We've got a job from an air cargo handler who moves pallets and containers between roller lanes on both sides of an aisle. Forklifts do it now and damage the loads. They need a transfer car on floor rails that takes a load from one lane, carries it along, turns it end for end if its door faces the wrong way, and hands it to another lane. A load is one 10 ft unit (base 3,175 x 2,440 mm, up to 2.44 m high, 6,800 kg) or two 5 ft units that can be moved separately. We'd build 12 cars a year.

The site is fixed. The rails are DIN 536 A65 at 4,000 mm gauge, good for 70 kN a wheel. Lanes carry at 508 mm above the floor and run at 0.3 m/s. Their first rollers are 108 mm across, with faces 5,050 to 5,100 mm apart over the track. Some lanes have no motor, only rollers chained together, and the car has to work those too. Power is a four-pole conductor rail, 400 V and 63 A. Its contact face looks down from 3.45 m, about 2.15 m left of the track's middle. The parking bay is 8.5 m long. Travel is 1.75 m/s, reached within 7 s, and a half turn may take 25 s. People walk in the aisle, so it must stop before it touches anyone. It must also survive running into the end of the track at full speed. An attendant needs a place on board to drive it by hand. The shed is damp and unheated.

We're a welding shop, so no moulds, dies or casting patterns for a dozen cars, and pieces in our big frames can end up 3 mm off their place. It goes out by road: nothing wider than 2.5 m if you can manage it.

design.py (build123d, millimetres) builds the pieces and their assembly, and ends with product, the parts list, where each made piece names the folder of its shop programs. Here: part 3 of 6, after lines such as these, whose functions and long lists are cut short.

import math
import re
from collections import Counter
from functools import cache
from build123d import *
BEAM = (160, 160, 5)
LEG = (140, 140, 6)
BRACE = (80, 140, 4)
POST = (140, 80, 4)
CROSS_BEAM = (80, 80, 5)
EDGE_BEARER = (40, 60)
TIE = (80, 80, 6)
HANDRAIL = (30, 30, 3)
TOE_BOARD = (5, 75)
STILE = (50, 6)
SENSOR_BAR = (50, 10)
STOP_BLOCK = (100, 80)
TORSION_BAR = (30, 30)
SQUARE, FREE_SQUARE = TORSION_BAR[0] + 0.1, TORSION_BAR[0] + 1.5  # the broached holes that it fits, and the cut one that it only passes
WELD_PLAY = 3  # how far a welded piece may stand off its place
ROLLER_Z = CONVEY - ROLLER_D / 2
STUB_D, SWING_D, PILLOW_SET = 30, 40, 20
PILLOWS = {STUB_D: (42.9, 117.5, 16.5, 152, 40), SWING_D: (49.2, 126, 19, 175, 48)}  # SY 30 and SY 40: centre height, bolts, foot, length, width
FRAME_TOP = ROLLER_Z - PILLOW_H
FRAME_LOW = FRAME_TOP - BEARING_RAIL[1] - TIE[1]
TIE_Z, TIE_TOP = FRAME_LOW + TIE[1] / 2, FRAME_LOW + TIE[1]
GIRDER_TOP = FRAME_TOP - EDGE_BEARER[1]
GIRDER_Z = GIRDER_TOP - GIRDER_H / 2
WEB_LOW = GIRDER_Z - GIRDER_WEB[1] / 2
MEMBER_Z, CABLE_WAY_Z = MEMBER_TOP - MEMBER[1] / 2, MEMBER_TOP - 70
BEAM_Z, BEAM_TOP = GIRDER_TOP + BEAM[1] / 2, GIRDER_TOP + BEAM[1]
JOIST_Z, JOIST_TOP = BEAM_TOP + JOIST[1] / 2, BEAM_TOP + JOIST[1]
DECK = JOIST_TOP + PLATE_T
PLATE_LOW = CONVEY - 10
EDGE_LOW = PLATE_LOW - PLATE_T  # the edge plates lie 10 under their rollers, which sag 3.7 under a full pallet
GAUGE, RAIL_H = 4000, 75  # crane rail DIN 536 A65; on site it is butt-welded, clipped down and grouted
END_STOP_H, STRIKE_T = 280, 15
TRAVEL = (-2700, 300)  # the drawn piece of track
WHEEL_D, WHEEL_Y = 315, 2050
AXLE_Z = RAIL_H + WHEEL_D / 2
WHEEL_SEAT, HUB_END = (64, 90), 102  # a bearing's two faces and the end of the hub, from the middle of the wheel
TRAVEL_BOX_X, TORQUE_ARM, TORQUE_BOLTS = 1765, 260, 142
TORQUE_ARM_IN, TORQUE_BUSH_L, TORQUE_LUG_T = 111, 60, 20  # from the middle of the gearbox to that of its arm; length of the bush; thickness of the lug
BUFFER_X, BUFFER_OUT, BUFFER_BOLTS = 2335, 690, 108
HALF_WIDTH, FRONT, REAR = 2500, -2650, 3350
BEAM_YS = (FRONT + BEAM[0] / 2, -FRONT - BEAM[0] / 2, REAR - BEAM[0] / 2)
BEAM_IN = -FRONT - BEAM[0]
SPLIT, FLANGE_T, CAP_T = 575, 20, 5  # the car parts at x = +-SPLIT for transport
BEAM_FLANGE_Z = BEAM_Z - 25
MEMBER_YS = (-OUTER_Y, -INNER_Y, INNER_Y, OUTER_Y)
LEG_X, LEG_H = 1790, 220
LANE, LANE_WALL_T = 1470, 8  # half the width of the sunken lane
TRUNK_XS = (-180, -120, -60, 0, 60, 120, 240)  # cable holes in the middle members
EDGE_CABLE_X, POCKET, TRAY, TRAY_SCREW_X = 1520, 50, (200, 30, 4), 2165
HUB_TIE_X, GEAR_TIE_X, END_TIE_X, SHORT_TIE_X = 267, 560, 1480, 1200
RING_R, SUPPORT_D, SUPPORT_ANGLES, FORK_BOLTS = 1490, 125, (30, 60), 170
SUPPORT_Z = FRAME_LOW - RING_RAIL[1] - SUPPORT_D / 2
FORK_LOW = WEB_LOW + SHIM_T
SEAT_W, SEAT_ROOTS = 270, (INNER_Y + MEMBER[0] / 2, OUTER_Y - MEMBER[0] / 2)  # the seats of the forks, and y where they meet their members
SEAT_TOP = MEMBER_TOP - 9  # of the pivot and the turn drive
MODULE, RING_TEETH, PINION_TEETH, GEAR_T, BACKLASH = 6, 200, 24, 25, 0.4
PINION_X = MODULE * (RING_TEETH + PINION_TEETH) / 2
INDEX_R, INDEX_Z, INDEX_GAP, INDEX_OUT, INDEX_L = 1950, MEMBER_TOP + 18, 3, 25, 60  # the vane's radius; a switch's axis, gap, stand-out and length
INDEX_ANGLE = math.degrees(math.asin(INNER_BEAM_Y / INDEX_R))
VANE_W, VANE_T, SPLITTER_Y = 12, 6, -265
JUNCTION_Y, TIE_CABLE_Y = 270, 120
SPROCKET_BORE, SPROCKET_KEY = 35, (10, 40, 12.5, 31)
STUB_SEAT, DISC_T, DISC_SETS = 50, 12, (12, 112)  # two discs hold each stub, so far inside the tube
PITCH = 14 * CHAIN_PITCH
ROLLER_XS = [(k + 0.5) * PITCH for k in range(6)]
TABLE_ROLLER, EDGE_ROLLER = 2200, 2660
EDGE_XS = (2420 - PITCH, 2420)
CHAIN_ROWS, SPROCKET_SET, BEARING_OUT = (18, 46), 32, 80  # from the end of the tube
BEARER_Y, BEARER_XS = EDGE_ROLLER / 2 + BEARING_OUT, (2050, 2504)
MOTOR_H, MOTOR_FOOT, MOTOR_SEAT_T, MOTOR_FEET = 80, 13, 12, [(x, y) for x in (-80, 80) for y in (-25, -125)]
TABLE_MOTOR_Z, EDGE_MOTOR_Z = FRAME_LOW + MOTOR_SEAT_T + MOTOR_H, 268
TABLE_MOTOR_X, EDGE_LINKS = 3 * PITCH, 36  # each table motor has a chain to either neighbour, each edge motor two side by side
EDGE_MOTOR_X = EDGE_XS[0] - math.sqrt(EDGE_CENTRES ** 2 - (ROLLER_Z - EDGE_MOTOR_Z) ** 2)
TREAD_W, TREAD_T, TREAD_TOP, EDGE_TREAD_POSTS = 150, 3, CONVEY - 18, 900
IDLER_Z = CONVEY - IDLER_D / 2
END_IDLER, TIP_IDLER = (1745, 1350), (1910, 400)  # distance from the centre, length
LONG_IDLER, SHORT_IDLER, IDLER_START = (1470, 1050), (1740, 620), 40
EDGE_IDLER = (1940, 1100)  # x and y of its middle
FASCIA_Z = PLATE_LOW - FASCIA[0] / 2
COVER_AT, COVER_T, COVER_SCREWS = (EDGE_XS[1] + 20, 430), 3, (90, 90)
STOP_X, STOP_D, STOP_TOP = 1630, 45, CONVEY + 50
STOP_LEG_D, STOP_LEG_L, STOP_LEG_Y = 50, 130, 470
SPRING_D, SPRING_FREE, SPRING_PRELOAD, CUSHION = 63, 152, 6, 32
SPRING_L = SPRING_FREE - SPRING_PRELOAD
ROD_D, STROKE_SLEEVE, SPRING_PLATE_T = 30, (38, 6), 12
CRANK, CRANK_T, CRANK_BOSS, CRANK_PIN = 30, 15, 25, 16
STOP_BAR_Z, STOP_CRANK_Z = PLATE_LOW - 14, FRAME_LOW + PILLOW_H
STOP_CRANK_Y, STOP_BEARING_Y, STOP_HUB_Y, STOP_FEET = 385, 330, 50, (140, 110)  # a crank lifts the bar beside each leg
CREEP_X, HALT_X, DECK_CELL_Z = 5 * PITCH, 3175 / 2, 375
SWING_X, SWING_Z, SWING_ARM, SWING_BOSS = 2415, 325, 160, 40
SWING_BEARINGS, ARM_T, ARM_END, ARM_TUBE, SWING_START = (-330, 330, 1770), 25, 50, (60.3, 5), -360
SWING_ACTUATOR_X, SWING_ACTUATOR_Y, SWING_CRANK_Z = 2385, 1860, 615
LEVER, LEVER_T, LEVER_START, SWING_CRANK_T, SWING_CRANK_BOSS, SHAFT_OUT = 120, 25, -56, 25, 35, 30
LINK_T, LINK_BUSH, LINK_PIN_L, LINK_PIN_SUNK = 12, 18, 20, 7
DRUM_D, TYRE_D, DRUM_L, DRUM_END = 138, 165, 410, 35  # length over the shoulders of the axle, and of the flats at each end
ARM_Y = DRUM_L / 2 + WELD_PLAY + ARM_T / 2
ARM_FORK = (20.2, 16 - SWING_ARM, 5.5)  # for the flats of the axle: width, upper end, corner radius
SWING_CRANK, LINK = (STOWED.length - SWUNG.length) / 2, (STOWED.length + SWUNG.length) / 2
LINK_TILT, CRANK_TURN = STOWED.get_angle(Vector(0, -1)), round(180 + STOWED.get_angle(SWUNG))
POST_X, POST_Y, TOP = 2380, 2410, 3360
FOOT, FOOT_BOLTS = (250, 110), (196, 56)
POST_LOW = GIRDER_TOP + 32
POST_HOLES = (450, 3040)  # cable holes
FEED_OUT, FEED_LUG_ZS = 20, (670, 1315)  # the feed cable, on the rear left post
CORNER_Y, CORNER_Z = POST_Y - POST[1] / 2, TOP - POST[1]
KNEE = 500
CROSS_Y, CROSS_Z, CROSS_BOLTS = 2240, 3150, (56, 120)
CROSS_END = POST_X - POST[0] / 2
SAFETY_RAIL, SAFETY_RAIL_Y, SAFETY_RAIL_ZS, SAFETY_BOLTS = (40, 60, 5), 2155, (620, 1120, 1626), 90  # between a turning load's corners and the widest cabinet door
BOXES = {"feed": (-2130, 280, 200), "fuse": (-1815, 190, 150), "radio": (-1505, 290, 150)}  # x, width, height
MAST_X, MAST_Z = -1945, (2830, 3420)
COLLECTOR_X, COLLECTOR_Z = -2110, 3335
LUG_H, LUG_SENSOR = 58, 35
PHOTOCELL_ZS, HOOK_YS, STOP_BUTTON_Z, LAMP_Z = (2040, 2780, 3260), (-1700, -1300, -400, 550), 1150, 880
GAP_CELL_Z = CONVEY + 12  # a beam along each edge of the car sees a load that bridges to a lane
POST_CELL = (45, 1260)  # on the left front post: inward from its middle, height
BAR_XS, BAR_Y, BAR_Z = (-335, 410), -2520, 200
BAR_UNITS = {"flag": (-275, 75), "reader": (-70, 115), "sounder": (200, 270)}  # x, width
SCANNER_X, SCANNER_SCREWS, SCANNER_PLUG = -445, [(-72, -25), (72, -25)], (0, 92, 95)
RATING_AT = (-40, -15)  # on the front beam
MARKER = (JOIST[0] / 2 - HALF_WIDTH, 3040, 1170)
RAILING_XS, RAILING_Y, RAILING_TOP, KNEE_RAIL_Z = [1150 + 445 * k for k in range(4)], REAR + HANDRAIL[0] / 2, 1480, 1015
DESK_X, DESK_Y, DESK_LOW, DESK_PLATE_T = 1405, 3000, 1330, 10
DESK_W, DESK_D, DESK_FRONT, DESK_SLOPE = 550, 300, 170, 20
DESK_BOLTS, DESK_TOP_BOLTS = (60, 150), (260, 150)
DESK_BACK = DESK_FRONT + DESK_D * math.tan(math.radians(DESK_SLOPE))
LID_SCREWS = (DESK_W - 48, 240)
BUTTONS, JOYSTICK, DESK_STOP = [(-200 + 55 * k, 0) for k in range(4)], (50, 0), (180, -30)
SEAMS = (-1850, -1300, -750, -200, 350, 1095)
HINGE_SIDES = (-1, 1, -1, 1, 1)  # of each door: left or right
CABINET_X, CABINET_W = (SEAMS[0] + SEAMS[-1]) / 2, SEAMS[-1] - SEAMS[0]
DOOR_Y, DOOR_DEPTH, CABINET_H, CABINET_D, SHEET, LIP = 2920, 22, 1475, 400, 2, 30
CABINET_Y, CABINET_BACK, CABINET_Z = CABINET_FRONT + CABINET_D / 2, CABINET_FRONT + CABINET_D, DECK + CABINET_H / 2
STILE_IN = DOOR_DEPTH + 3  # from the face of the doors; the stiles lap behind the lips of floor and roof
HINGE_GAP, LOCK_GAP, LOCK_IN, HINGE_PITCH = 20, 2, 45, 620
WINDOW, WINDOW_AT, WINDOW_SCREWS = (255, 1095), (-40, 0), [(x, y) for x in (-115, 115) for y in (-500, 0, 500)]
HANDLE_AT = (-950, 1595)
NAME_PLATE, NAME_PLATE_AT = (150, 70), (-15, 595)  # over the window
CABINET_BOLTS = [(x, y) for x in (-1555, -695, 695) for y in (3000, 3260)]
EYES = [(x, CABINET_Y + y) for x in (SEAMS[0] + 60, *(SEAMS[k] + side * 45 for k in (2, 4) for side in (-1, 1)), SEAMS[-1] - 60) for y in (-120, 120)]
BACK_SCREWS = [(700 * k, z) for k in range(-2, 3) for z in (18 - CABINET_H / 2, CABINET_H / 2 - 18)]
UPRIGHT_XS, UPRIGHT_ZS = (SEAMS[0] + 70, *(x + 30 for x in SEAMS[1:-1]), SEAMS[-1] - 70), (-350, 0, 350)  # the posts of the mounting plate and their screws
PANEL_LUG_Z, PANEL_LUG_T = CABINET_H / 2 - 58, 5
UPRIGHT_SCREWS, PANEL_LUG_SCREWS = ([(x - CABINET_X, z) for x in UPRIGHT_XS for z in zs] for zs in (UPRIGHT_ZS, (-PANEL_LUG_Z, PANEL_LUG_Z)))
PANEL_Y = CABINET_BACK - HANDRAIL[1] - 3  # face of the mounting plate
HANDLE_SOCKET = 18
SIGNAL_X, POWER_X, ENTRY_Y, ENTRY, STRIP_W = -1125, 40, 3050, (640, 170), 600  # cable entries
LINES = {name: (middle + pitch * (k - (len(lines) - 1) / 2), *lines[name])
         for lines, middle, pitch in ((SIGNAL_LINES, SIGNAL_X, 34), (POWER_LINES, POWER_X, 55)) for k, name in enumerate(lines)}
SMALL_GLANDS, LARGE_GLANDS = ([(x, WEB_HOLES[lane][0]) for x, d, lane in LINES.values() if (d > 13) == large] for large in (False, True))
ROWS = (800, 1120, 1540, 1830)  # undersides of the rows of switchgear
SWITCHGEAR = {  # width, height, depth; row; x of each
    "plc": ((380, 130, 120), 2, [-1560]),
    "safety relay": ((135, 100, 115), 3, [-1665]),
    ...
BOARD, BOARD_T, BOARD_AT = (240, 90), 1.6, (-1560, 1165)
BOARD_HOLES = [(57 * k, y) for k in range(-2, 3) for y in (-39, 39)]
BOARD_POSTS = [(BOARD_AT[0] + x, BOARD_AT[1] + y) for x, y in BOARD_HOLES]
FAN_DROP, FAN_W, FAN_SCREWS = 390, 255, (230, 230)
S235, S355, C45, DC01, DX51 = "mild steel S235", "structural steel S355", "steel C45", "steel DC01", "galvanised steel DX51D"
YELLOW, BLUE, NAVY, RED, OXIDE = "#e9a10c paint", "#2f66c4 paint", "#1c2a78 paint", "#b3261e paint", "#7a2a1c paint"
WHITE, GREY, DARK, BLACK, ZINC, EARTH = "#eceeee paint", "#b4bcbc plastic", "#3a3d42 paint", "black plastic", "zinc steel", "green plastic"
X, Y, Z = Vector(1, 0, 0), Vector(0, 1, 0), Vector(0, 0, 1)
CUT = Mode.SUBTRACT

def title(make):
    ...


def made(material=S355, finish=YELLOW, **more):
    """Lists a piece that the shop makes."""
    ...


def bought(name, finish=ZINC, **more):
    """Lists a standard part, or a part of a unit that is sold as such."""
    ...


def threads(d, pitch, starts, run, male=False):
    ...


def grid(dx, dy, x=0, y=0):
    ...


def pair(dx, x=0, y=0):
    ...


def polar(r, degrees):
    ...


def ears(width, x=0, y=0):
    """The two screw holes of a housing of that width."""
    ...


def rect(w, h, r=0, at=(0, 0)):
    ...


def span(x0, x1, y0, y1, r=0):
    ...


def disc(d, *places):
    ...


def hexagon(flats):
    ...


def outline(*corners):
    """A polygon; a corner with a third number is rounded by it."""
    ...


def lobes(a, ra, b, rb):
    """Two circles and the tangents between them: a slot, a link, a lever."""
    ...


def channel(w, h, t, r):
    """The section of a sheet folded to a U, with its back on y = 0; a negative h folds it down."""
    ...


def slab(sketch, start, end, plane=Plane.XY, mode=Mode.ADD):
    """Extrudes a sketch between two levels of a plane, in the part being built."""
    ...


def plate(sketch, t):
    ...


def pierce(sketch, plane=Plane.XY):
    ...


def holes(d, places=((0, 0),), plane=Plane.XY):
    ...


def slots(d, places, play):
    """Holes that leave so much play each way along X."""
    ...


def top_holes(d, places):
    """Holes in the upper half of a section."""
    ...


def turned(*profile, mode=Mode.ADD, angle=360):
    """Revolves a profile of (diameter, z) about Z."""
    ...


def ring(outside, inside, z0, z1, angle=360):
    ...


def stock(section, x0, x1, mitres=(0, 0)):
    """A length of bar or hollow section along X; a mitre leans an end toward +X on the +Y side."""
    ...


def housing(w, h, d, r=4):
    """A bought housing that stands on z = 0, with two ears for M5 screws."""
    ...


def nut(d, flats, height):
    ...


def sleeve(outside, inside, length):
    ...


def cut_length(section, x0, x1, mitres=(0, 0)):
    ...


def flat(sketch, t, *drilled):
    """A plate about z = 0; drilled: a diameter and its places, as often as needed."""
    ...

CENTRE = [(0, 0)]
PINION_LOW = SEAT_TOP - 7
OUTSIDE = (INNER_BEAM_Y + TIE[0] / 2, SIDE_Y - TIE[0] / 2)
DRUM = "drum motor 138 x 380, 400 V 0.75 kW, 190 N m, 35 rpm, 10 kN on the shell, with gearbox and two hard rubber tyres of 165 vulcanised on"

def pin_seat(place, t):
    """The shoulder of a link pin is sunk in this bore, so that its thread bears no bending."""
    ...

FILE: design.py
@made(S355, ZINC)
def make_draw_rod():  # welded to its block; z = 0 is the shoulder that the spring draws against the end tie
    collar, end = STOP_X - STOP_BLOCK[0] / 2 - END_TIE_X - TIE[0] / 2, TIE[0] + SPRING_L
    step, neck = TIE[0] + CUSHION, STROKE_SLEEVE[0] - 2 * STROKE_SLEEVE[1] - 0.5
    with BuildPart() as p:
        turned((0, -collar), (42, -collar), (54, 6 - collar), (54, 0), (ROD_D, 0), (ROD_D, step - 0.5), (ROD_D - 1, step),
               (neck, step), (neck, end - 1), (neck - 2, end), (0, end))
        slab(disc(16), end - 30, end, mode=CUT)
    return p.part


@bought(f"die spring ISO 10243 red, {SPRING_D} x 38, free length {SPRING_FREE}, 458 N/mm", RED, material="spring steel", grams=1300)
def make_stop_spring():
    return sleeve(SPRING_D - 1, STROKE_SLEEVE[0] + 1, SPRING_L)


@made(S355, ZINC)
def make_stroke_sleeve():  # held between the rod's step and the plate; guides the spring, and ends its stroke before its coils close
    d, wall = STROKE_SLEEVE
    with BuildPart() as p:
        ring(d, d - 2 * wall, (CUSHION - SPRING_L) / 2, (SPRING_L - CUSHION) / 2)
    return p.part


@made(S355, ZINC)
def make_spring_plate():
    return flat(disc(SPRING_D), SPRING_PLATE_T, (17.5, CENTRE))


# A torsion bar of 101 N m a degree. Wound up by 13 degrees, less the give of tyres, linkage and girder, it presses the tyres on with 7 kN. Handing a load out, their
# pull takes up to 1.6 kN off that: they slip at 2.8 kN with a friction of 0.6 and at 2.1 kN with 0.4, and a full pallet needs 2.0 kN.
@made("alloy steel 42CrMo4", DARK)
def make_swing_shaft():
    return cut_length(TORSION_BAR, SWING_START, SWING_ACTUATOR_Y + 10)


def square_hub():
    """The broached hole for the torsion bar, with a set screw from +Y."""
    pierce(rect(SQUARE, SQUARE))
    slab(disc(6), -2 * SWING_BOSS, 0, Plane.XZ, CUT)


KEEPER = SWING_ARM + 20.2  # a bolt across each fork shuts the drum motor's axle in
LEVER_EYE = polar(LEVER, LEVER_START)


def cradle_arm():
    half, end, across = ARM_END / 2, -KEEPER - 15, Plane((0, -KEEPER, 0), Y, X)
    width, top, r = ARM_FORK
    plate(disc(2 * SWING_BOSS), ARM_T)
    plate(outline((-SWING_BOSS, 0), (-half, -SWING_ARM), (-half, end, 4), (half, end, 4), (half, -SWING_ARM), (SWING_BOSS, 0)), ARM_T)
    pierce(span(-width / 2, width / 2, top, end - 10, r))
    slab(disc(11), 0, half, across, CUT)
    slab(disc(10), -half, 0, across, CUT)


@made()
def make_swing_arm():  # takes the bar's torque into the cradle
    with BuildPart() as p:
        cradle_arm()
        square_hub()
    return p.part


@made()
def make_free_arm():  # the bar passes it with room for what the cradle warps in welding
    with BuildPart() as p:
        cradle_arm()
        pierce(rect(FREE_SQUARE, FREE_SQUARE))
    return p.part


@made()
def make_arm_tube():  # makes one cradle of both arms
    with BuildPart() as p:
        ring(ARM_TUBE[0], ARM_TUBE[0] - 2 * ARM_TUBE[1], ARM_T / 2 - ARM_Y, ARM_Y - ARM_T / 2)
    return p.part


@made(S235, ZINC)
def make_drum_shim():  # between each shoulder of the drum motor's axle and its arm, chosen to suit the welded cradle
    with BuildPart() as p:
        plate(disc(48), WELD_PLAY)
        pierce(rect(20.5, 30.5, 2))
    return p.part


@made()
def make_swing_lever():
    with BuildPart() as p:
        plate(lobes((0, 0), SWING_BOSS, LEVER_EYE, 17), LEVER_T)
        square_hub()
        holes(12, [LEVER_EYE])
        pin_seat(LEVER_EYE, LEVER_T)
    return p.part


@made()
def make_left_swing_lever():
    with BuildPart() as p:
        add(make_swing_lever())
        mirror(about=Plane.YZ, mode=Mode.REPLACE)
    return p.part


@made(S355, RED)
def make_swing_link():
    return flat(lobes((0, 0), 17, (0, LINK), 17), LINK_T, (LINK_BUSH, [(0, 0), (0, LINK)]))


@bought(f"plain bush 16 x 18 x {LINK_T}, steel-backed PTFE", "bronze", material="steel")
def make_link_bush():
    return sleeve(LINK_BUSH + 0.05, CRANK_PIN, LINK_T)


@bought(DRUM, "steel", grams=13000)
def make_drum_axle():  # with the stator
    with BuildPart() as p:
        plate(disc(30), DRUM_L + 2 * DRUM_END)
        plate(disc(110), 300)
        for place in grid(30, DRUM_L + 40):
            pierce(rect(10, 40, 0, place), Plane.XZ)
    return p.part


@bought(DRUM, "steel", grams=8000)
def make_drum():
    with BuildPart() as p:
        turned((30.2, -190), (DRUM_D, -190), (DRUM_D, 190), (30.2, 190), (30.2, 160), (DRUM_D - 10, 160), (DRUM_D - 10, -160), (30.2, -160))
    return p.part


@bought(DRUM, "black rubber", material="rubber NR", grams=850)
def make_friction_tyre():
    with BuildPart() as p:
        turned((DRUM_D, -60), (TYRE_D - 8, -60), (TYRE_D, -54), (TYRE_D, 54), (TYRE_D - 8, 60), (DRUM_D, 60))
    return p.part


# ---------------------------------------------------------------- overhead frame
KNEE_MIDDLE = KNEE - BRACE[0] / math.sqrt(2)
KNEE_INSIDE = KNEE - BRACE[0] * math.sqrt(2)


@made()
def make_post_pad():
    return flat(rect(*FOOT, 5), 20, (16, grid(*FOOT_BOLTS)))


@made()
def make_post_foot():
    return flat(rect(*FOOT, 5), 12, (17.5, grid(*FOOT_BOLTS)))


@made()
def make_post():
    return cut_length(BRACE, POST_LOW, TOP - CAP_T)


@made()
def make_cable_post():
    with BuildPart() as p:
        stock(BRACE, POST_LOW, TOP - CAP_T)
        top_holes(25, [(z, 0) for z in POST_HOLES])
    return p.part


@made()
def make_sensor_post():
    with BuildPart() as p:
        stock(BRACE, POST_LOW, TOP - CAP_T)
        slab(disc(5, *ears(50, *POST_CELL[::-1])), 0, 100, Plane.XZ, CUT)
    return p.part


@made()
def make_top_beam():
    return cut_length(POST, -CORNER_Y, CORNER_Y)


@made()
def make_knee():
    half = KNEE_MIDDLE / math.sqrt(2)
    return cut_length(BRACE, -half, half, (45, -45))


@made()
def make_gusset():
    return flat(outline((0, 0), (-KNEE_INSIDE, 0), (0, -KNEE_INSIDE)), 12, (12, grid(*CROSS_BOLTS, CROSS_Y - CORNER_Y, CROSS_Z - CORNER_Z)))


@made()
def make_front_cross_beam():
    return cut_length(CROSS_BEAM, 12 - CROSS_END, CROSS_END - 12)


@made()
def make_rear_cross_beam():
    with BuildPart() as p:
        stock(CROSS_BEAM, 12 - CROSS_END, CROSS_END - 12)
        top_holes(5, [hole for x, w, _ in BOXES.values() for hole in ears(w, x)])
    return p.part


@made()
def make_cross_beam_plate():
    return flat(rect(100, 160, 6), 12, (13.5, grid(*CROSS_BOLTS)))


@made()
def make_safety_rail():  # keeps the attendant back from a turning load
    return cut_length(SAFETY_RAIL, 24 - CROSS_END, CROSS_END - 24)


@made()
def make_safety_rail_plate():
    return flat(rect(130, 80, 6), 12, (13.5, pair(SAFETY_BOLTS)))


@made()
def make_safety_rail_bracket():  # laps the inner face of a rear post
    return flat(span(-70, POST_Y + 30 - SAFETY_RAIL_Y, -40, 40, 6), 12, (12, pair(SAFETY_BOLTS)))


@made()
def make_collector_mast():
    return cut_length(CROSS_BEAM, *MAST_Z)


@made()
def make_mast_cap():
    return flat(rect(*CROSS_BEAM[:2], 7.5), CAP_T)


@made()
def make_collector_arm():
    with BuildPart() as p:
        stock(CROSS_BEAM, COLLECTOR_X - 90, MAST_X - CROSS_BEAM[0] / 2)
        top_holes(5, ears(130, COLLECTOR_X))
    return p.part


@bought("current collector, four poles, 400 V 60 A, with sprung carbon shoes", BLACK, grams=3500)
def make_collector():  # hangs under its arm, with +Z down; the shoes trail along the rail
    with BuildPart() as p:
        housing(130, 70, 60)
        slab(span(-190, 110, -75, -25, 4), 40, 100)
        for x in (-180, -100, -20, 60):
            slab(lobes((-55, 70), 14, (-260, -90), 9), x, x + 20, Plane.YZ)
            slab(span(-330, -190, -110, -85, 8), x + 4, x + 16, Plane.YZ)
    return p.part


def field_box(w, h, depth, drop=0):
    """A box with a screwed lid; its middle lies drop below its ears."""
    with BuildPart() as p:
        housing(w, 40, 10)
        slab(rect(w, h, 6, (0, -drop)), 0, depth - 20)
        slab(rect(w + 4, h + 4, 8, (0, -drop)), depth - 20, depth)
        slab(disc(12, *grid(w - 24, h - 24, 0, -drop)), depth - 4, depth, mode=CUT)
    return p.part


@bought("feed terminal box 400 V 63 A, IP65", GREY, grams=3800)
def make_feed_box():
    return field_box(*BOXES["feed"][1:], 120, 55)


@bought("signal and fuse box 24 V, IP65", GREY, grams=1800)
def make_fuse_box():
    return field_box(*BOXES["fuse"][1:], 100)

@bought("data radio 24 V 10 W with aerial, IP65", GREY, grams=2600)
def make_radio():
    with BuildPart() as p:
        add(field_box(*BOXES["radio"][1:], 100))
        slab(span(-85, -45, 70, 215, 6), 35, 75)
    return p.part


@made(S235)
def make_beacon_bracket():
    return flat(outline((-40, -130, 10), (110, -130, 10), (110, 45), (265, 45), (265, -140), (195, -140, 5), (195, -220, 5), (335, -220, 5), (335, -140, 5),
                        (295, -140), (295, 75, 30), (110, 75), (110, 130, 10), (-40, 130, 10)), 8, (5, ears(100, 35, 80) + ears(100, 265, -180)))


@bought("flashing beacon, amber, LED 24 V 6 W", "#f2a516 plastic", grams=450)
def make_beacon():
    with BuildPart() as p:
        housing(100, 100, 25, 30)
        turned((0, 25), (90, 25), (80, 100), (50, 120), (0, 120))
    return p.part


@bought("optical load sensor 24 V 5 W", WHITE, grams=900)
def make_load_sensor():
    with BuildPart() as p:
        housing(100, 130, 80, 14)
        slab(disc(56, (0, 40)), 60, 105, Plane.XZ)
    return p.part


@made(S235)
def make_sensor_lug():
    return flat(outline((-50, 0), (50, 0), (50, LUG_H, 20), (-50, LUG_H, 20)), 6, (5, ears(50, 0, LUG_SENSOR)))


@bought("time-of-flight photocell 24 V 2 W, range 8 m", BLACK, grams=120)
def make_photocell():
    with BuildPart() as p:
        housing(50, 30, 60)
        slab(disc(22), 60, 64)
    return p.part


@bought("prismatic reflector 50 x 50", "#b3261e plastic", grams=30)
def make_reflector():
    with BuildPart() as p:
        housing(50, 50, 9)
    return p.part


@made(S235)
def make_lamp_pad():  # on the front face of its post, inside the car's side
    return flat(rect(280, 60, 5), 8, (5, ears(230)))


@made(S235)
def make_grab_handle():  # a bent round bar beside the boarding steps
    with BuildPart() as p:
        with BuildLine() as path:
            FilletPolyline((0, 0), (0, 70), (700, 70), (700, 0), radius=40)
        with BuildSketch(Plane(path.line @ 0, Z, path.line % 0)):
            Circle(12.5)
        sweep()
    return p.part


@bought("signal lamp, white, LED 24 V 5 W", "white plastic", grams=400)
def make_signal_lamp():
    with BuildPart() as p:
        housing(230, 50, 25)
        slab(disc(46, (0, 28)), -110, 110, Plane.YZ)
    return p.part


@made(S235)
def make_cable_eye():
    return flat(outline((0, -15), (50, -15, 8), (50, 15, 8), (0, 15)), 10, (16, [(22, 0)]))


@made(S235)
def make_cable_lug():
    return flat(outline((-64, 0), (-64, -2 * FEED_OUT, 8), (64, -2 * FEED_OUT, 8), (64, 0)), 6, (25, [(0, -FEED_OUT)]))


@made(S235)
def make_button_pad():
    return flat(rect(110, 60, 5), 8, (5, ears(72)))


STOP_BUTTON = "emergency stop button in a box, two NC contacts 24 V"


@bought(STOP_BUTTON, "#f0c010 plastic", grams=180)
def make_stop_box():
    with BuildPart() as p:
        housing(72, 72, 55, 8)
    return p.part


@bought(STOP_BUTTON, "#b3261e plastic", grams=30)
def make_stop_mushroom():
    with BuildPart() as p:
        turned((0, 55), (26, 55), (26, 70), (44, 70), (44, 78), (30, 85), (0, 86))
    return p.part


# ---------------------------------------------------------------- scanners, and sensors at the front
SCANNER = "safety laser scanner, 180 degrees, protective field 5.5 m, two safe outputs, 24 V 20 W"


@made(S235)
def make_scanner_plate():
    return flat(span(-85, 85, -70, GIRDER_TOP - BAR_Z, 3), 8, (5, SCANNER_SCREWS))


@bought(SCANNER, BLUE, grams=4200)
def make_scanner():
    front = outline((-88, 0), (88, 0), (88, 160, 45), (-88, 160, 45))
    with BuildPart() as p:
        slab(front, -92, -15, Plane.XZ)  # head
        fillet(p.faces().sort_by(Axis.Y)[-1].edges().filter_by_position(Axis.Z, 1, 200), 10)
        slab(rect(46, 56, 4, (0, 53)), 158, 160, mode=CUT)  # status panel, with its lights
        slab(disc(10, *grid(18, 18, 0, 44)), 158, 159.5)
        slab(front, 76, 90, Plane.XZ)  # base
        slab(span(-88, 88, -76, 15), 0, 5)
        slab(span(-60, 60, -76, 15), 5, 45)
        holes(5.5, SCANNER_SCREWS)
    return p.part


@bought(SCANNER, BLACK, grams=300)
def make_scanner_window():  # about the axis of the beam's mirror
    with BuildPart() as p:
        turned((0, -76), (100, -76), (130, 15), (0, 15))
        pierce(span(-70, 70, 40, 70))
    return p.part


@bought(SCANNER, BLACK, grams=80)
def make_scanner_plug():  # on its head
    with BuildPart() as p:
        slab(rect(44, 44, 6), 0, 16)
        turned((0, 16), (34, 16), (28, 36), (0, 36))
    return p.part


@made("aluminium 5052-H32", "aluminium")
def make_rating_plate():
    return flat(rect(110, 85, 4), 2, (5.5, pair(90)))


@made(S235)
def make_sensor_bar():
    with BuildPart() as p:
        stock(SENSOR_BAR, *BAR_XS)
        holes(5, [hole for x, w in BAR_UNITS.values() for hole in ears(w, x)])
    return p.part


@made(S235)
def make_bar_hanger():
    return cut_length(SENSOR_BAR, BAR_Z - 35, GIRDER_TOP)


@bought("lane flag switch 24 V: polarised reflex light switch, range 50 to 500", "#e9a10c plastic", grams=500)
def make_flag_switch():  # looks down at reflector flags that lie flat on the site's floor, 150 under its lens and 80 under the cross members
    with BuildPart() as p:
        housing(BAR_UNITS["flag"][1], 85, 80)
        slab(disc(22, (0, 45)), -70, -40, Plane.XZ)  # plug
        slab(disc(30, (0, 45)), 40, 45, Plane.XZ)  # lens
    return p.part


@bought("lane code reader 24 V 4 W", "#e9a10c plastic", grams=900)
def make_code_reader():
    with BuildPart() as p:
        housing(BAR_UNITS["reader"][1], 120, 90)
        slab(disc(22, (25, 45)), -85, -55, Plane.XZ)  # plug
    return p.part


@bought("travel sounder 24 V 15 W, 105 dB, cast housing", "#b9740c paint", grams=3200)
def make_sounder():
    with BuildPart() as p:
        housing(BAR_UNITS["sounder"][1], 160, 40, 35)
        slab(disc(130, (35, -5)), 40, 60)
        slab(disc(76, (35, -5)), 8, 60, mode=CUT)
        slab(disc(18, *grid(200, 105)), 40, 47)
    return p.part


# ---------------------------------------------------------------- marker post, railing and desk
@made(S235)
def make_marker_post():
    return cut_length(HANDRAIL, JOIST_TOP, MARKER[2])


@made(S235)
def make_toe_board():
    return cut_length(TOE_BOARD, 15, RAILING_XS[1] - RAILING_XS[0] - 15)


@made()
def make_railing_post():  # laps down the back of the rear beam
    return cut_length(HANDRAIL, GIRDER_TOP + 20, RAILING_TOP - HANDRAIL[1])


@made(S235)
def make_hand_rail():
    return cut_length(HANDRAIL, RAILING_XS[0] - 15, RAILING_XS[-1] + 15)


@made(S235)
def make_rail_cap():
    return flat(rect(*HANDRAIL[:2], 4.5), 3)


@made(S235)
def make_knee_rail():
    return cut_length(HANDRAIL, 15, RAILING_XS[1] - RAILING_XS[0] - 15)


@made(S235)
def make_desk_foot():
    return flat(rect(120, 190, 8), DESK_PLATE_T, (11, grid(*DESK_BOLTS)), (16, CENTRE))


@made(S235)
def make_desk_column():
    return cut_length(CROSS_BEAM, DECK + DESK_PLATE_T, DESK_LOW - DESK_PLATE_T)


@made(S235)
def make_desk_bracket():
    return flat(rect(400, 200, 8), DESK_PLATE_T, (8, grid(*DESK_TOP_BOLTS)), (16, CENTRE))


@made(DC01, NAVY)
def make_desk_body():
    a, t, rise = DESK_D / 2, SHEET, DESK_BACK - 1
    with BuildPart() as p:
        slab(outline((-a, DESK_FRONT), (-a, 0, 2 * t), (a, 0, 2 * t), (a, rise), (a - t, rise), (a - t, t, t), (t - a, t, t), (t - a, DESK_FRONT)),
             4 - DESK_W / 2, DESK_W / 2 - 4, Plane.YZ)
        holes(9, grid(*DESK_TOP_BOLTS))
        holes(50)
    return p.part


@made(S235, NAVY)
def make_desk_side():
    return flat(outline((-DESK_D / 2, 0, 4), (DESK_D / 2, 0, 4), (DESK_D / 2, DESK_BACK), (-DESK_D / 2, DESK_FRONT)), 4)


@made(DC01, WHITE)
def make_desk_lid():
    return flat(rect(DESK_W, 320, 4), 3, (6.6, grid(*LID_SCREWS)), (22.5, [*BUTTONS, JOYSTICK, DESK_STOP]))


PANEL_THREAD = threads(22, 1.5, [(0, 0, 0)], -40 * Z, True)


def desk_control(*head):
    """Fits the standard 22.5 mm panel hole; z = 0 is the panel's face."""
    with BuildPart() as p:
        turned((0, -40), (22, -40), (22, 0), *head)
    return p.part


@bought("push button 22 mm, 24 V", BLACK, grams=40, threads=PANEL_THREAD)
def make_push_button():
    return desk_control((30, 0), (30, 9), (23, 9), (23, 13), (0, 13))


@bought("joystick 22 mm with dead-man button, 24 V", BLACK, grams=220, threads=PANEL_THREAD)
def make_joystick():
    return desk_control((70, 0), (66, 25), (16, 50), (16, 70), (34, 80), (34, 100), (20, 108), (0, 108))


@bought("emergency stop button 22 mm, two NC contacts 24 V", "#b3261e plastic", grams=70, threads=PANEL_THREAD)
def make_desk_stop():
    return desk_control((30, 0), (30, 18), (44, 18), (44, 27), (30, 34), (0, 35))


@bought("ring nut M22 x 1.5", BLACK, grams=4, threads=threads(22, 1.5, [(0, 0, 0)], 7 * Z))
def make_ring_nut():
    return nut(22, 28, 7)


# ---------------------------------------------------------------- cabinet
def door_edges(k):
    """x of the door's left and right edge."""
    gaps = (HINGE_GAP, LOCK_GAP)[::-HINGE_SIDES[k]]
    return SEAMS[k] + gaps[0], SEAMS[k + 1] - gaps[1]


DOOR_XS = [sum(door_edges(k)) / 2 for k in range(5)]
HINGE_XS = [SEAMS[k + (side > 0)] - side * HINGE_GAP / 2 for k, side in enumerate(HINGE_SIDES)]
LOCK_XS = [SEAMS[k + (side < 0)] + side * LOCK_IN for k, side in enumerate(HINGE_SIDES)]
HINGE = "weld-on cabinet hinge 16 x 90 with stop"
LOCK = "quarter-turn cabinet lock with detent"


def cabinet_pan(lip):
    """Floor or roof, with holes for the rivet nuts of the back wall in its rear lip."""
    slab(channel(CABINET_D, lip, 3, 3), 3 - CABINET_W / 2, CABINET_W / 2 - 3, Plane.YZ)
    slab(disc(7, *[(x, math.copysign(18, lip)) for x, z in BACK_SCREWS if z > 0]), -CABINET_D, 0, Plane.XZ, CUT)


def in_cabinet(places):
    return [(x - CABINET_X, y - CABINET_Y) for x, y in places]


@made(DC01)
def make_cabinet_floor():
    with BuildPart() as p:
        cabinet_pan(LIP)
        holes(11, in_cabinet(CABINET_BOLTS))
        holes(20.5, in_cabinet(SMALL_GLANDS))
        holes(32.5, in_cabinet(LARGE_GLANDS))
    return p.part


@made(DC01)
def make_cabinet_roof():
    with BuildPart() as p:
        cabinet_pan(-LIP)
        holes(13.5, in_cabinet(EYES))
    return p.part


@made(S235, ZINC)
def make_eye_plate():
    return flat(rect(78, 78, 6), 6, (13.5, CENTRE))


@made(DC01)
def make_side_wall():  # the grille lies low on the left, for the fan, and high on the right
    with BuildPart() as p:
        plate(rect(CABINET_D, CABINET_H, 6), 3)
        holes(5.5, grid(*FAN_SCREWS, 0, -FAN_DROP))
        slots(8, [(0, 12 * (k + 0.5) - FAN_DROP) for k in range(-9, 9)], 98)
    return p.part


@made(DC01)
def make_back_wall():
    return flat(rect(CABINET_W, CABINET_H, 4), SHEET, (5.5, BACK_SCREWS), (6.6, UPRIGHT_SCREWS))


@made(S235)
def make_stile():
    return cut_length(STILE, 6 - CABINET_H / 2, CABINET_H / 2 - 6)


def door(k):
    """A tray whose face is z = 0, seen from outside; its foam gasket is left out"""
    left, right = door_edges(k)
    w, h = right - left, CABINET_H - 40
    slab(channel(h, -DOOR_DEPTH, SHEET, SHEET), 2 * SHEET - w / 2, w / 2 - 2 * SHEET, Plane.YZ)
    slab(channel(w, -DOOR_DEPTH, SHEET, SHEET), 2 * SHEET - h / 2, h / 2 - 2 * SHEET, Plane.XZ)
    holes(16.5, [(LOCK_XS[k] - DOOR_XS[k], 0)])


@made(DC01)
def make_window_door():
    with BuildPart() as p:
        door(0)
        pierce(rect(WINDOW[0] - 50, WINDOW[1] - 50, 8, WINDOW_AT))
        holes(5.5, [(WINDOW_AT[0] + x, WINDOW_AT[1] + y) for x, y in WINDOW_SCREWS])
    return p.part


@made(DC01)
def make_switch_door():
    handle = (HANDLE_AT[0] - DOOR_XS[1], HANDLE_AT[1] - CABINET_Z)
    with BuildPart() as p:
        door(1)
        holes(22.5, [handle])
        holes(5.5, pair(48, *handle))
    return p.part


@made(DC01)
def make_plain_door():
    with BuildPart() as p:
        door(2)
    return p.part


@made(DC01)
def make_wide_door():
    with BuildPart() as p:
        door(4)
    return p.part


@made("acrylic", "#1c1a22 plastic")
def make_window_pane():
    return flat(rect(*WINDOW, 8), 4, (6, WINDOW_SCREWS))


@made("acrylic", "white plastic")
def make_name_plate():
    return flat(rect(*NAME_PLATE, 4), 2)


@made(S235, "black paint")
def make_window_frame():
    with BuildPart() as p:
        plate(rect(*WINDOW, 8), 8)
        pierce(rect(WINDOW[0] - 50, WINDOW[1] - 50, 8))
        holes(5, WINDOW_SCREWS)
    return p.part


@bought(HINGE, DARK, material=S235, grams=130)
def make_hinge_base():  # the door lies toward +X and the cabinet toward +Y
    with BuildPart() as p:
        for z in (-45, 20):
            slab(disc(16), z, z + 25)
            slab(span(-6, 2, -22, STILE_IN + 2), z, z + 25)
        plate(disc(8), 40)
    return p.part


@bought(HINGE, DARK, material=S235, grams=70)
def make_hinge_leaf():
    with BuildPart() as p:
        plate(disc(16), 39.8)
        plate(span(3, HINGE_GAP / 2, 0, 18), 39.8)
        holes(8.1)
    return p.part


@bought(LOCK, "chrome", grams=50, threads=threads(16, 2, [(0, 0, -SHEET)], 12 * Z, True))
def make_lock_body():
    with BuildPart() as p:
        turned((9.1, -24), (26, -24), (26, -SHEET), (16, -SHEET), (16, 10), (9.1, 10))
    return p.part


@bought(LOCK, "chrome", grams=35)
def make_lock_cam():
    back = -STILE_IN - STILE[1]
    with BuildPart() as p:
        slab(lobes((0, 0), 10, (32, 0), 9), back - 4, back)
        slab(disc(9), back, 8)
        slab(rect(6, 6), 8, 16)
    return p.part


@bought("door handle for a main isolator, red", "#b3261e plastic", grams=120, threads=threads(5, 0.8, [(*h, 0) for h in pair(48)], 11 * Z))
def make_isolator_handle():
    with BuildPart() as p:
        slab(rect(66, 66, 12), 0, 14)
        slab(disc(30), 14, 26)
        slab(lobes((-20, -20), 10, (40, 40), 7), 14, 42)
        slab(rect(9.2, 8.3), 0, HANDLE_SOCKET, mode=CUT)  # takes the isolator's square shaft as the door shuts
        turned((0, 0), (20, 0), (8, 6), (0, 6), mode=CUT)
        slab(disc(5, *pair(48)), 0, 11, mode=CUT)
    return p.part


@bought("eye bolt DIN 580 M12", material="steel", threads=threads(12, 1.75, [(0, 0, 0)], -20 * Z, True))
def make_eye_bolt():
    with BuildPart() as p:
        turned((0, -20), (12, -20), (12, 0), (30, 0), (26, 8), (0, 8))
        slab(disc(54, (0, 28)), -6, 6, Plane.XZ)
        holes(30, [(0, 28)], Plane.XZ)
    return p.part


FAN_THREADS = threads(5, 0.8, [(*hole, 0) for hole in grid(*FAN_SCREWS)], 12 * Z)


def filter_frame(depth):
    slab(rect(FAN_W, FAN_W, 8), 0, depth)
    holes(220)
    slab(disc(5, *grid(*FAN_SCREWS)), 0, 12, mode=CUT)


@bought("filter fan 24 V 40 W, 400 m3/h", GREY, grams=2200, threads=FAN_THREADS)
def make_fan():
    with BuildPart() as p:
        filter_frame(100)
        for angle in range(0, 360, 72):
            slab(lobes((0, 0), 35, polar(100, angle), 16), 50, 60)
    return p.part


@bought("outlet filter 255 x 255", GREY, grams=450, threads=FAN_THREADS)
def make_outlet_filter():  # drawn without its mat
    with BuildPart() as p:
        filter_frame(25)
    return p.part


# ---------------------------------------------------------------- switchgear, all of it
def gear_places(kind):
    """x and z of the middle of each."""
    size, row, xs = SWITCHGEAR[kind]
    return [(x, ROWS[row] + size[1] / 2) for x in xs]


PANEL_SCREWS = [hole for kind, (size, _, _) in SWITCHGEAR.items() for place in gear_places(kind) for hole in ears(size[0], *place)]


@made(DX51, ZINC)
def make_mounting_plate():
    own = lambda places: [(x - CABINET_X, z - CABINET_Z) for x, z in places]
    return flat(rect(CABINET_W - 100, CABINET_H - 80, 5), 3, (6.6, UPRIGHT_SCREWS + PANEL_LUG_SCREWS), (7, own(PANEL_SCREWS)), (3, own(BOARD_POSTS)))


@made(S235, ZINC)
def make_panel_post():  # stands on the rear lip of the floor, and stiffens the mounting plate
    with BuildPart() as p:
        stock(HANDRAIL, LIP - CABINET_H / 2, CABINET_H / 2 - LIP - 3)
        holes(6, [(z, 0) for z in UPRIGHT_ZS])
        top_holes(6, pair(2 * PANEL_LUG_Z))
    return p.part


@made(S235)
def make_panel_lug():  # on floor and roof
    return flat(span(-20, 20, PANEL_LUG_Z + 3 - CABINET_H / 2, 15), PANEL_LUG_T, (6.6, CENTRE))


def switchgear(kind, modules=1):
    """A housing with a terminal step above and below, and a seam between its modules."""
    w, h, d = SWITCHGEAR[kind][0]
    with BuildPart() as p:
        housing(w, h, d, 2)
        for y in (-h / 2, h / 2):
            slab(rect(w, h / 3, 0, (0, y)), 0.75 * d, d, mode=CUT)
        for k in range(1, modules):
            slab(rect(1, h, 0, (w * (k / modules - 0.5), 0)), d - 3, d, mode=CUT)
    return p.part


@bought("PLC 24 V 25 W with counter, input and output modules", DARK, grams=2400)
def make_controller():
    return switchgear("plc", 8)


@bought("modular safety relay 24 V 8 W, two channels, for stop buttons, three scanners, contactors and safe torque off", "#f0c010 plastic", grams=900)
def make_safety_relay():
    return switchgear("safety relay", 6)


@bought("power supply 400 V to 24 V 20 A", grams=1300)
def make_control_supply():
    return switchgear("control supply")


@bought("bank of eight electronic fuses 24 V, set from 1 to 25 A", GREY, grams=350)
def make_fuse_bank():
    return switchgear("fuses", 4)


@bought("power supply 400 V to 24 V 40 A", grams=2200)
def make_power_supply():
    return switchgear("power supply")


@bought("main isolator switch 400 V 63 A with door shaft", GREY, grams=700)
def make_isolator():
    with BuildPart() as p:
        add(switchgear("isolator"))
        slab(rect(8, 8), 100, PANEL_Y - DOOR_Y + HANDLE_SOCKET - 2)
    return p.part


@bought("bank of circuit breakers and fuses 400 V, 6 to 32 A", GREY, grams=2600)
def make_breaker_bank():
    return switchgear("breakers", 8)


@bought("line contactor 400 V 65 A, coil 24 V", GREY, grams=1000)
def make_line_contactor():
    return switchgear("contactors")


@bought("terminal strip 400 V 63 A with earth terminals and cable clamps", GREY, grams=1700)
def make_terminal_strip():
    return switchgear("terminals", 14)


@bought("inverter 400 V 7.5 kW 18 A with safe torque off and encoder input", DARK, grams=5800)
def make_travel_inverter():
    return switchgear("travel inverters")


@bought("braking resistor 75 ohm with thermal cut-out", grams=2500)
def make_braking_resistor():
    return switchgear("resistors", 6)


@bought("inverter 400 V 2.2 kW 5.9 A with safe torque off", DARK, grams=2000)
def make_small_inverter():
    return switchgear("inverters")


@bought("bank of seven brake contactors 400 V 6 A, coils 24 V", GREY, grams=1500)
def make_brake_contactor_bank():
    return switchgear("brake contactors", 7)


@bought("line filter 400 V 63 A", grams=2800)
def make_line_filter():
    return switchgear("filter")


@made("FR4", "green")
def make_relay_board():  # starts, stops and reverses the four rotary actuators
    with BuildPart() as p:
        slab(rect(*BOARD), 0, BOARD_T)
        holes(3.2, BOARD_HOLES)
    return p.part


@bought("hexagon spacer M3 x 10, male and female", "brass", material="brass", threads=threads(3, 0.5, [(0, 0, 0)], -6 * Z, True) + threads(3, 0.5, [(0, 0, 10)], -7 * Z))
def make_board_spacer():
    with BuildPart() as p:
        slab(hexagon(5.5), 0, 10)
        slab(disc(3), -6, 0)
        slab(disc(3), 3, 10, mode=CUT)
    return p.part


# ---------------------------------------------------------------- placing
def at(x=0, y=0, z=0, up=Z, along=None):
    """A place: the piece's own Z points up, and its own X along."""
    return Plane((x, y, z), along or (Y if abs(up.X) > 0.9 else X), up).location


def heading(degrees):
    return Vector(polar(1, degrees))


def mirrored(places, normal, even):
    """The places and their mirror images, for a piece that is symmetric along its own axis even."""
    def image(place):
        plane = Plane(place)
        origin, along, up = (v - normal * 2 * v.dot(normal) for v in (plane.origin, plane.x_dir, plane.z_dir))
        return at(*origin, -up if even == "z" else up, along)
    return [*places, *map(image, places)]


def sides(*places, even="y"):
    return mirrored(places, X, even)


def ends(*places, even="y"):
    return mirrored(places, Y, even)


def corners(*places, even="y"):
    return sides(*ends(*places, even=even), even=even)


def around(*angles, z=0):
    return [at(z=z, along=heading(a)) for a in angles]


def on(frames, *places):
    """Each of the places in each of the frames."""
    return [frame * place for frame in frames for place in places]


def halves(*places):
    return on(around(0, 180), *places)


def spots(frames, pattern, z, up=Z):
    return on(frames, *[at(x, y, z, up) for x, y in pattern])


def key_place(seat):
    return at(seat[2], 0, seat[3])


def chain_from(start, end, y):
    return at(start[0], y, start[1], Y, Vector(end[0] - start[0], 0, end[1] - start[1]))


SETS, SHAPES, COUNT = {}, {}, Counter()


def copies(label, make, places):
    """Places copies of a piece, and keeps their names under a label for the product's lists."""
    placed = [place * make() for place in places]
    for shape in placed:
        COUNT[make] += 1
        name = f"{title(make)}-{COUNT[make]}"
        SHAPES[name] = shape
        SETS.setdefault(label, []).append(name)
    return placed


STRIKES = sides(at(BUFFER_X, FRONT - BUFFER_OUT + TRAVEL[0], GIRDER_Z, Y), at(BUFFER_X, REAR + BUFFER_OUT + TRAVEL[1], GIRDER_Z, -Y))
END_STOPS = [at(place.position.X, place.position.Y) for place in on(STRIKES, at(z=-STRIKE_T - LEG[0] / 2))]
BUFFERS = sides(at(BUFFER_X, FRONT, GIRDER_Z, -Y), at(BUFFER_X, REAR, GIRDER_Z, Y))
MEMBER_JOINTS = sides(*[at(SPLIT, y, MEMBER_Z, -X) for y in MEMBER_YS])
CABLE_WAYS = ([at(x, y, CABLE_WAY_Z) for y in MEMBER_YS[2:] for x in (*TRUNK_XS, -EDGE_CABLE_X, EDGE_CABLE_X)]
              + [at(TRUNK_XS[k], y, CABLE_WAY_Z) for y in MEMBER_YS[:2] for k in (0, 1, 5)])
BEAM_JOINTS = sides(*[at(SPLIT, y, BEAM_FLANGE_Z, -X) for y in BEAM_YS])
LEGS = sides(*[at(LEG_X, y, GIRDER_TOP - LEG_H) for y in (FRONT + 78, REAR - 78)])
WHEELS = corners(at(GAUGE / 2, WHEEL_Y, AXLE_Z, -X, Z))  # right rear, right front, left rear, left front
WHEEL_SIDES, DRIVEN = on(WHEELS, at(), at(up=-Z)), WHEELS[::2]
SHAFT_ENDS = on(DRIVEN, at(z=-HUB_END, up=-Z), at(z=342))
TRAVEL_BOXES = [at(side * TRAVEL_BOX_X, WHEEL_Y, AXLE_Z, -X, Z) for side in (1, -1)]
TORQUE_LUG_X = TRAVEL_BOX_X - TORQUE_ARM_IN + (TORQUE_BUSH_L + TORQUE_LUG_T) / 2
TORQUE_EYES = sides(at(TRAVEL_BOX_X - TORQUE_ARM_IN, WHEEL_Y - TORQUE_ARM, AXLE_Z, -X))
FORKS = corners(*[at(*polar(RING_R, a), FORK_LOW, along=heading(a + 90)) for a in SUPPORT_ANGLES])
SUPPORTS = on(FORKS, at(z=SUPPORT_Z - FORK_LOW, up=Y))
SEAT_GUSSETS = corners(*[at(x, y, WEB_LOW, X * out, Y * out) for angle, y, out in zip(SUPPORT_ANGLES, SEAT_ROOTS, (1, -1))
                         for x, _ in pair(SEAT_W - 18, polar(RING_R, angle)[0])], even="z")
PIVOT, HUB, TURN = [at(z=SEAT_TOP)], [at(z=FRAME_LOW)], [at(PINION_X, 0, SEAT_TOP - 12)]
PINION = [at(PINION_X, 0, PINION_LOW, along=heading(180 / PINION_TEETH))]
INDEX = on(halves(*around(INDEX_ANGLE)), at(INDEX_R - VANE_T / 2 - INDEX_GAP, 0, INDEX_Z, X))
SPLITTER, JUNCTION = [at(0, SPLITTER_Y, SEAT_TOP)], [at(0, JUNCTION_Y, FRAME_LOW)]
TIE_WAYS = [(x, side * TIE_CABLE_Y) for x in (HUB_TIE_X, GEAR_TIE_X) for side in (-1, 1)] + [(END_TIE_X, -TIE_CABLE_Y)]

TABLE_ROLLERS = halves(*[at(x, 0, ROLLER_Z, Y, Z) for x in ROLLER_XS])
EDGE_ROLLERS = sides(*[at(x, 0, ROLLER_Z, way, Z) for x, way in zip(EDGE_XS, (Y, -Y))])
ROLLER_ENDS = [end for rollers, length in ((TABLE_ROLLERS, TABLE_ROLLER), (EDGE_ROLLERS, EDGE_ROLLER))
               for end in on(rollers, at(z=length / 2), at(z=-length / 2, up=-Z))]
DISCS = [at(z=-DISC_SETS[0]), at(z=-DISC_SETS[1], up=-Z)]
INNER_EDGE_ROLLERS = (12, 14)  # their motors drive them at the rear, and they drive their neighbours at the front
DRIVE_ENDS = ROLLER_ENDS[::2] + [ROLLER_ENDS[2 * k + 1] for k in INNER_EDGE_ROLLERS]
PLAIN_ENDS = [end for k, end in enumerate(ROLLER_ENDS[1::2]) if k not in INNER_EDGE_ROLLERS]
ROLLER_PILLOWS = on(ROLLER_ENDS, at(z=BEARING_OUT))
PILLOW_SCREWS = {bore: [at(foot - height, y, 0, X) for y, _ in pair(bolts)] for bore, (height, bolts, foot, _, _) in PILLOWS.items()}
SPROCKET_SCREW, INSERT_SCREW = at(-SPROCKET_BORE / 2 - 6, 0, SPROCKET_SET, -X), at(STUB_D / 2 + 6, 0, PILLOW_SET, X)
ROLLER_MOTORS = halves(at(TABLE_MOTOR_X, TABLE_ROLLER / 2 - 15, TABLE_MOTOR_Z)) + [at(side * EDGE_MOTOR_X, EDGE_ROLLER / 2 - 15, EDGE_MOTOR_Z) for side in (1, -1)]
MOTOR_SHAFTS, MOTOR_SEATS = on(ROLLER_MOTORS, at(0, 15, 0, Y, Z)), halves(at(TABLE_MOTOR_X, 0, FRAME_LOW + MOTOR_SEAT_T))
MOTOR_LINKS = [(2, 0), (3, 1)]  # in each half of the table: roller, chain row
ROLLER_LINKS = [(1, 2, 1), (0, 1, 0), (4, 3, 0), (5, 4, 1)]  # roller, the roller that drives it, chain row
TABLE_CHAINS = halves(*[at(ROLLER_XS[min(k, by)], TABLE_ROLLER / 2 + CHAIN_ROWS[row], ROLLER_Z, Y) for k, by, row in ROLLER_LINKS])
TABLE_MOTOR_CHAINS = halves(*[chain_from((TABLE_MOTOR_X, TABLE_MOTOR_Z), (ROLLER_XS[k], ROLLER_Z), TABLE_ROLLER / 2 + CHAIN_ROWS[row]) for k, row in MOTOR_LINKS])
EDGE_MOTOR_CHAINS = sides(*[chain_from((EDGE_MOTOR_X, EDGE_MOTOR_Z), (EDGE_XS[0], ROLLER_Z), EDGE_ROLLER / 2 + row) for row in CHAIN_ROWS])
TREADS = [at(k * PITCH, 0, TREAD_TOP, along=Y) for k in range(-5, 6)]
EDGE_TREADS = sides(at(sum(EDGE_XS) / 2, 0, TREAD_TOP, along=Y))
END_IDLERS, TIP_IDLERS = (halves(at(x, 0, IDLER_Z, Y, Z)) for x, _ in (END_IDLER, TIP_IDLER))
LONG_IDLERS, SHORT_IDLERS = (corners(at(IDLER_START + length / 2, y, IDLER_Z, X, Z)) for y, length in (LONG_IDLER, SHORT_IDLER))
EDGE_IDLERS = corners(at(*EDGE_IDLER, IDLER_Z, Y, Z))
PLATES, EDGE_PLATES = around(0, 180, z=PLATE_LOW), around(0, 180, z=EDGE_LOW)
EDGE_BEARERS = corners(at(0, BEARER_Y, FRAME_TOP - EDGE_BEARER[1] / 2))
FASCIAS = halves(at(BEARER_XS[1], 0, FASCIA_Z, X))
COVERS = corners(at(COVER_AT[0], LANE + LANE_WALL_T, COVER_AT[1], Y))

STOPS = halves(at(STOP_X))
STOP_LEGS = on(STOPS, *ends(at(0, STOP_LEG_Y)))
DRAW_RODS = halves(*ends(at(END_TIE_X + TIE[0] / 2, STOP_LEG_Y, TIE_Z, -X)))
SPRING_SEATS, SPRING_ENDS = on(DRAW_RODS, at(z=TIE[0])), on(DRAW_RODS, at(z=TIE[0] + SPRING_L))
STOP_AXES = on(STOPS, at(z=STOP_CRANK_Z))
STOP_PILLOWS = on(STOP_AXES, *ends(at(0, STOP_BEARING_Y, 0, -Y, Z)))
STOP_CRANKS = on(STOP_AXES, *halves(at(0, -STOP_CRANK_Y, 0, -Y)))
YOKE_PINS = on(STOP_CRANKS, at(0, CRANK, CRANK_T / 2))
DECK_LUGS = halves(*[at(x, OUTSIDE[0], DECK_CELL_Z) for x in (CREEP_X, HALT_X)])
SWINGS = [at(side * SWING_X, 0, SWING_Z) for side in (1, -1)]
SWING_PILLOWS = on(SWINGS, *[at(0, y, 0, Y, Z) for y in SWING_BEARINGS])
DRUMS = on(SWINGS, at(z=-SWING_ARM, up=Y))
ACTUATORS = [at(side * SWING_ACTUATOR_X, SWING_ACTUATOR_Y, SWING_CRANK_Z) for side in (1, -1)]
CRANKS = [place * at(up=-Y, along=-X.rotate(Axis.Y, -side * LINK_TILT)) for place, side in zip(ACTUATORS, (1, -1))]
SWING_CRANKS = on(CRANKS, at(z=SHAFT_OUT - SWING_CRANK_T / 2))
CRANK_PINS = on(CRANKS, at(0, SWING_CRANK, SHAFT_OUT))
LEVER_PINS = on(CRANK_PINS, at(0, LINK))
LINKS = on(CRANK_PINS, at(z=(LINK_PIN_L - LINK_PIN_SUNK) / 2))
SWING_ARMS = on(SWINGS, at(0, -ARM_Y, 0, -Y), at(0, ARM_Y, 0, -Y))
LEVERS = on(SWINGS, at(0, SWING_ACTUATOR_Y - SHAFT_OUT + LEVER_T / 2, 0, -Y))

POSTS = corners(at(POST_X, POST_Y))

FEED_LUGS = [at(-POST_X, CORNER_Y, z) for z in FEED_LUG_ZS]
CROSS_PLATES = corners(at(CROSS_END, CROSS_Y, CROSS_Z, -X))
SAFETY_ENDS = [at(side * (CROSS_END - 12), SAFETY_RAIL_Y, z, X * -side) for side in (1, -1) for z in SAFETY_RAIL_ZS]
BEAM_FACE, MAST_Y = CROSS_Y - CROSS_BEAM[0] / 2, CROSS_Y + CROSS_BEAM[0]
BOX_AT = {kind: [at(x, BEAM_FACE, CROSS_Z, -Y)] for kind, (x, _, _) in BOXES.items()}
COLLECTOR = [at(COLLECTOR_X, MAST_Y, COLLECTOR_Z, -Z)]
BEACON, LOAD_SENSOR = ([at(x, BEAM_FACE - 8, CROSS_Z + z, -Y)] for x, z in ((35, 80), (265, -180)))
POST_OUT = POST_X + POST[0] / 2
SENSOR_LUGS = [at(POST_OUT, -CORNER_Y - 10, z, Y, Z) for z in PHOTOCELL_ZS]
MARKER_LUG = [at(MARKER[0] + 10, MARKER[1] - 18, MARKER[2] - LUG_H, -Y)]
MARKER_CELL_LUG = [at(15 - POST_OUT, 3 - CORNER_Y, MARKER[2] - LUG_H + LUG_SENSOR, Y, -Z)]
GAP_LUGS = [at(side * POST_OUT, end * POST_Y, GAP_CELL_Z, Y * -end, Z * -end * side) for side in (1, -1) for end in (-1, 1)]
PHOTOCELLS = on(SENSOR_LUGS + MARKER_CELL_LUG + GAP_LUGS[::2], at(0, LUG_SENSOR, 3)) + [at(POST_CELL[0] - POST_X, -CORNER_Y, POST_CELL[1], Y, Z)]
REFLECTORS, DECK_CELLS = (on(lugs, at(0, LUG_SENSOR, 3)) for lugs in (MARKER_LUG + GAP_LUGS[1::2], DECK_LUGS))
CABLE_EYES = [at(POST_OUT, y, TOP - POST[1] / 2, -Y) for y in HOOK_YS]
LAMP = [at(POST_X, CORNER_Y - 8, LAMP_Z, -Y, Z)]
STOP_BUTTONS = sides(at(POST_X + 10, -POST_Y - POST[1] / 2 - 8, STOP_BUTTON_Z, -Y))
REAR_SCANNER_Y = REAR - BEAM[0] + 16
SCANNERS = [at(SCANNER_X, -BEAM_IN - 16, BAR_Z, -Y), at(HALF_WIDTH - 78, FRONT - 8, BEAM_Z + 6, -Y, Z), at(0, REAR_SCANNER_Y, BAR_Z, Y, -X)]
SCANNER_PLUGS = on(SCANNERS, at(*SCANNER_PLUG, Y))
BAR_AT = {kind: [at(x, BAR_Y, BAR_Z, -Y)] for kind, (x, _) in BAR_UNITS.items()}
RATING = [at(RATING_AT[0], FRONT - 1, BEAM_Z + RATING_AT[1], -Y)]

DESK = [at(DESK_X, DESK_Y, DESK_LOW)]
LID = on(DESK, at(z=(DESK_FRONT + DESK_BACK) / 2, up=Z.rotate(Axis.X, DESK_SLOPE)))
DOORS = [at(x, DOOR_Y, CABINET_Z, -Y, -X if k == 3 else X) for k, x in enumerate(DOOR_XS)]
HINGES = [at(x, DOOR_Y - 2, CABINET_Z + k * HINGE_PITCH, Z * -side, X * -side) for x, side in zip(HINGE_XS, HINGE_SIDES) for k in (-1, 0, 1)]
LOCKS = [at(x, DOOR_Y, CABINET_Z, -Y, X * -side) for x, side in zip(LOCK_XS, HINGE_SIDES)]
PANE = on(DOORS[:1], at(*WINDOW_AT))
HANDLE = [at(HANDLE_AT[0], DOOR_Y, HANDLE_AT[1], -Y)]
STILE_XS = (SEAMS[0] + 28, *SEAMS[1:-1], SEAMS[-1] - 28)
BACK = [at(CABINET_X, CABINET_BACK, CABINET_Z, -Y)]
PANEL = [at(0, PANEL_Y, 0, -Y)]
PANEL_LUGS = on(BACK, *[at(x, z, CABINET_BACK - PANEL_Y, along=X * math.copysign(1, -z)) for x, z in PANEL_LUG_SCREWS])
WALLS = [at(SEAMS[0] + 1.5, CABINET_Y, CABINET_Z, X), at(SEAMS[-1] - 1.5, CABINET_Y, CABINET_Z, -X)]
VENTS = on(WALLS, at(0, -FAN_DROP, 1.5))
EARTH_XS = [x - 50 * side for x, side in zip(HINGE_XS, HINGE_SIDES)]
DOOR_STUDS = [at(x, DOOR_Y + SHEET, DECK + 110, Y, Z) for x in EARTH_XS]
FLOOR_STUDS = [at(x, CABINET_Y + 20, DECK + 3, along=-Y) for x in (*EARTH_XS, POWER_X + 420)]
FRAME_STUDS = [at(LINES["earth"][0], REAR - BEAM[0], BEAM_Z, -Y, Z), at(-180, JUNCTION_Y - 35, FRAME_LOW)]
FLOOR = [at()]


# ---------------------------------------------------------------- helpers for the product's lists
def of(labels, k=0, among=1):
    """The copies under these labels; or, of several like units, those of the k-th."""
    lists = [SETS[label] for label in labels.split(", ")]
    return [name for names in lists for name in names[k * len(names) // among:(k + 1) * len(names) // among]]


def of_roller(labels, k):
    """The copies under these labels that belong to the k-th roller."""
    x = (TABLE_ROLLERS + EDGE_ROLLERS)[k].position.X
    return [name for name in of(labels) if abs(SHAPES[name].position.X - x) < PITCH / 2]


@cache
def extent(name):
    return SHAPES[name].bounding_box(optimal=False)
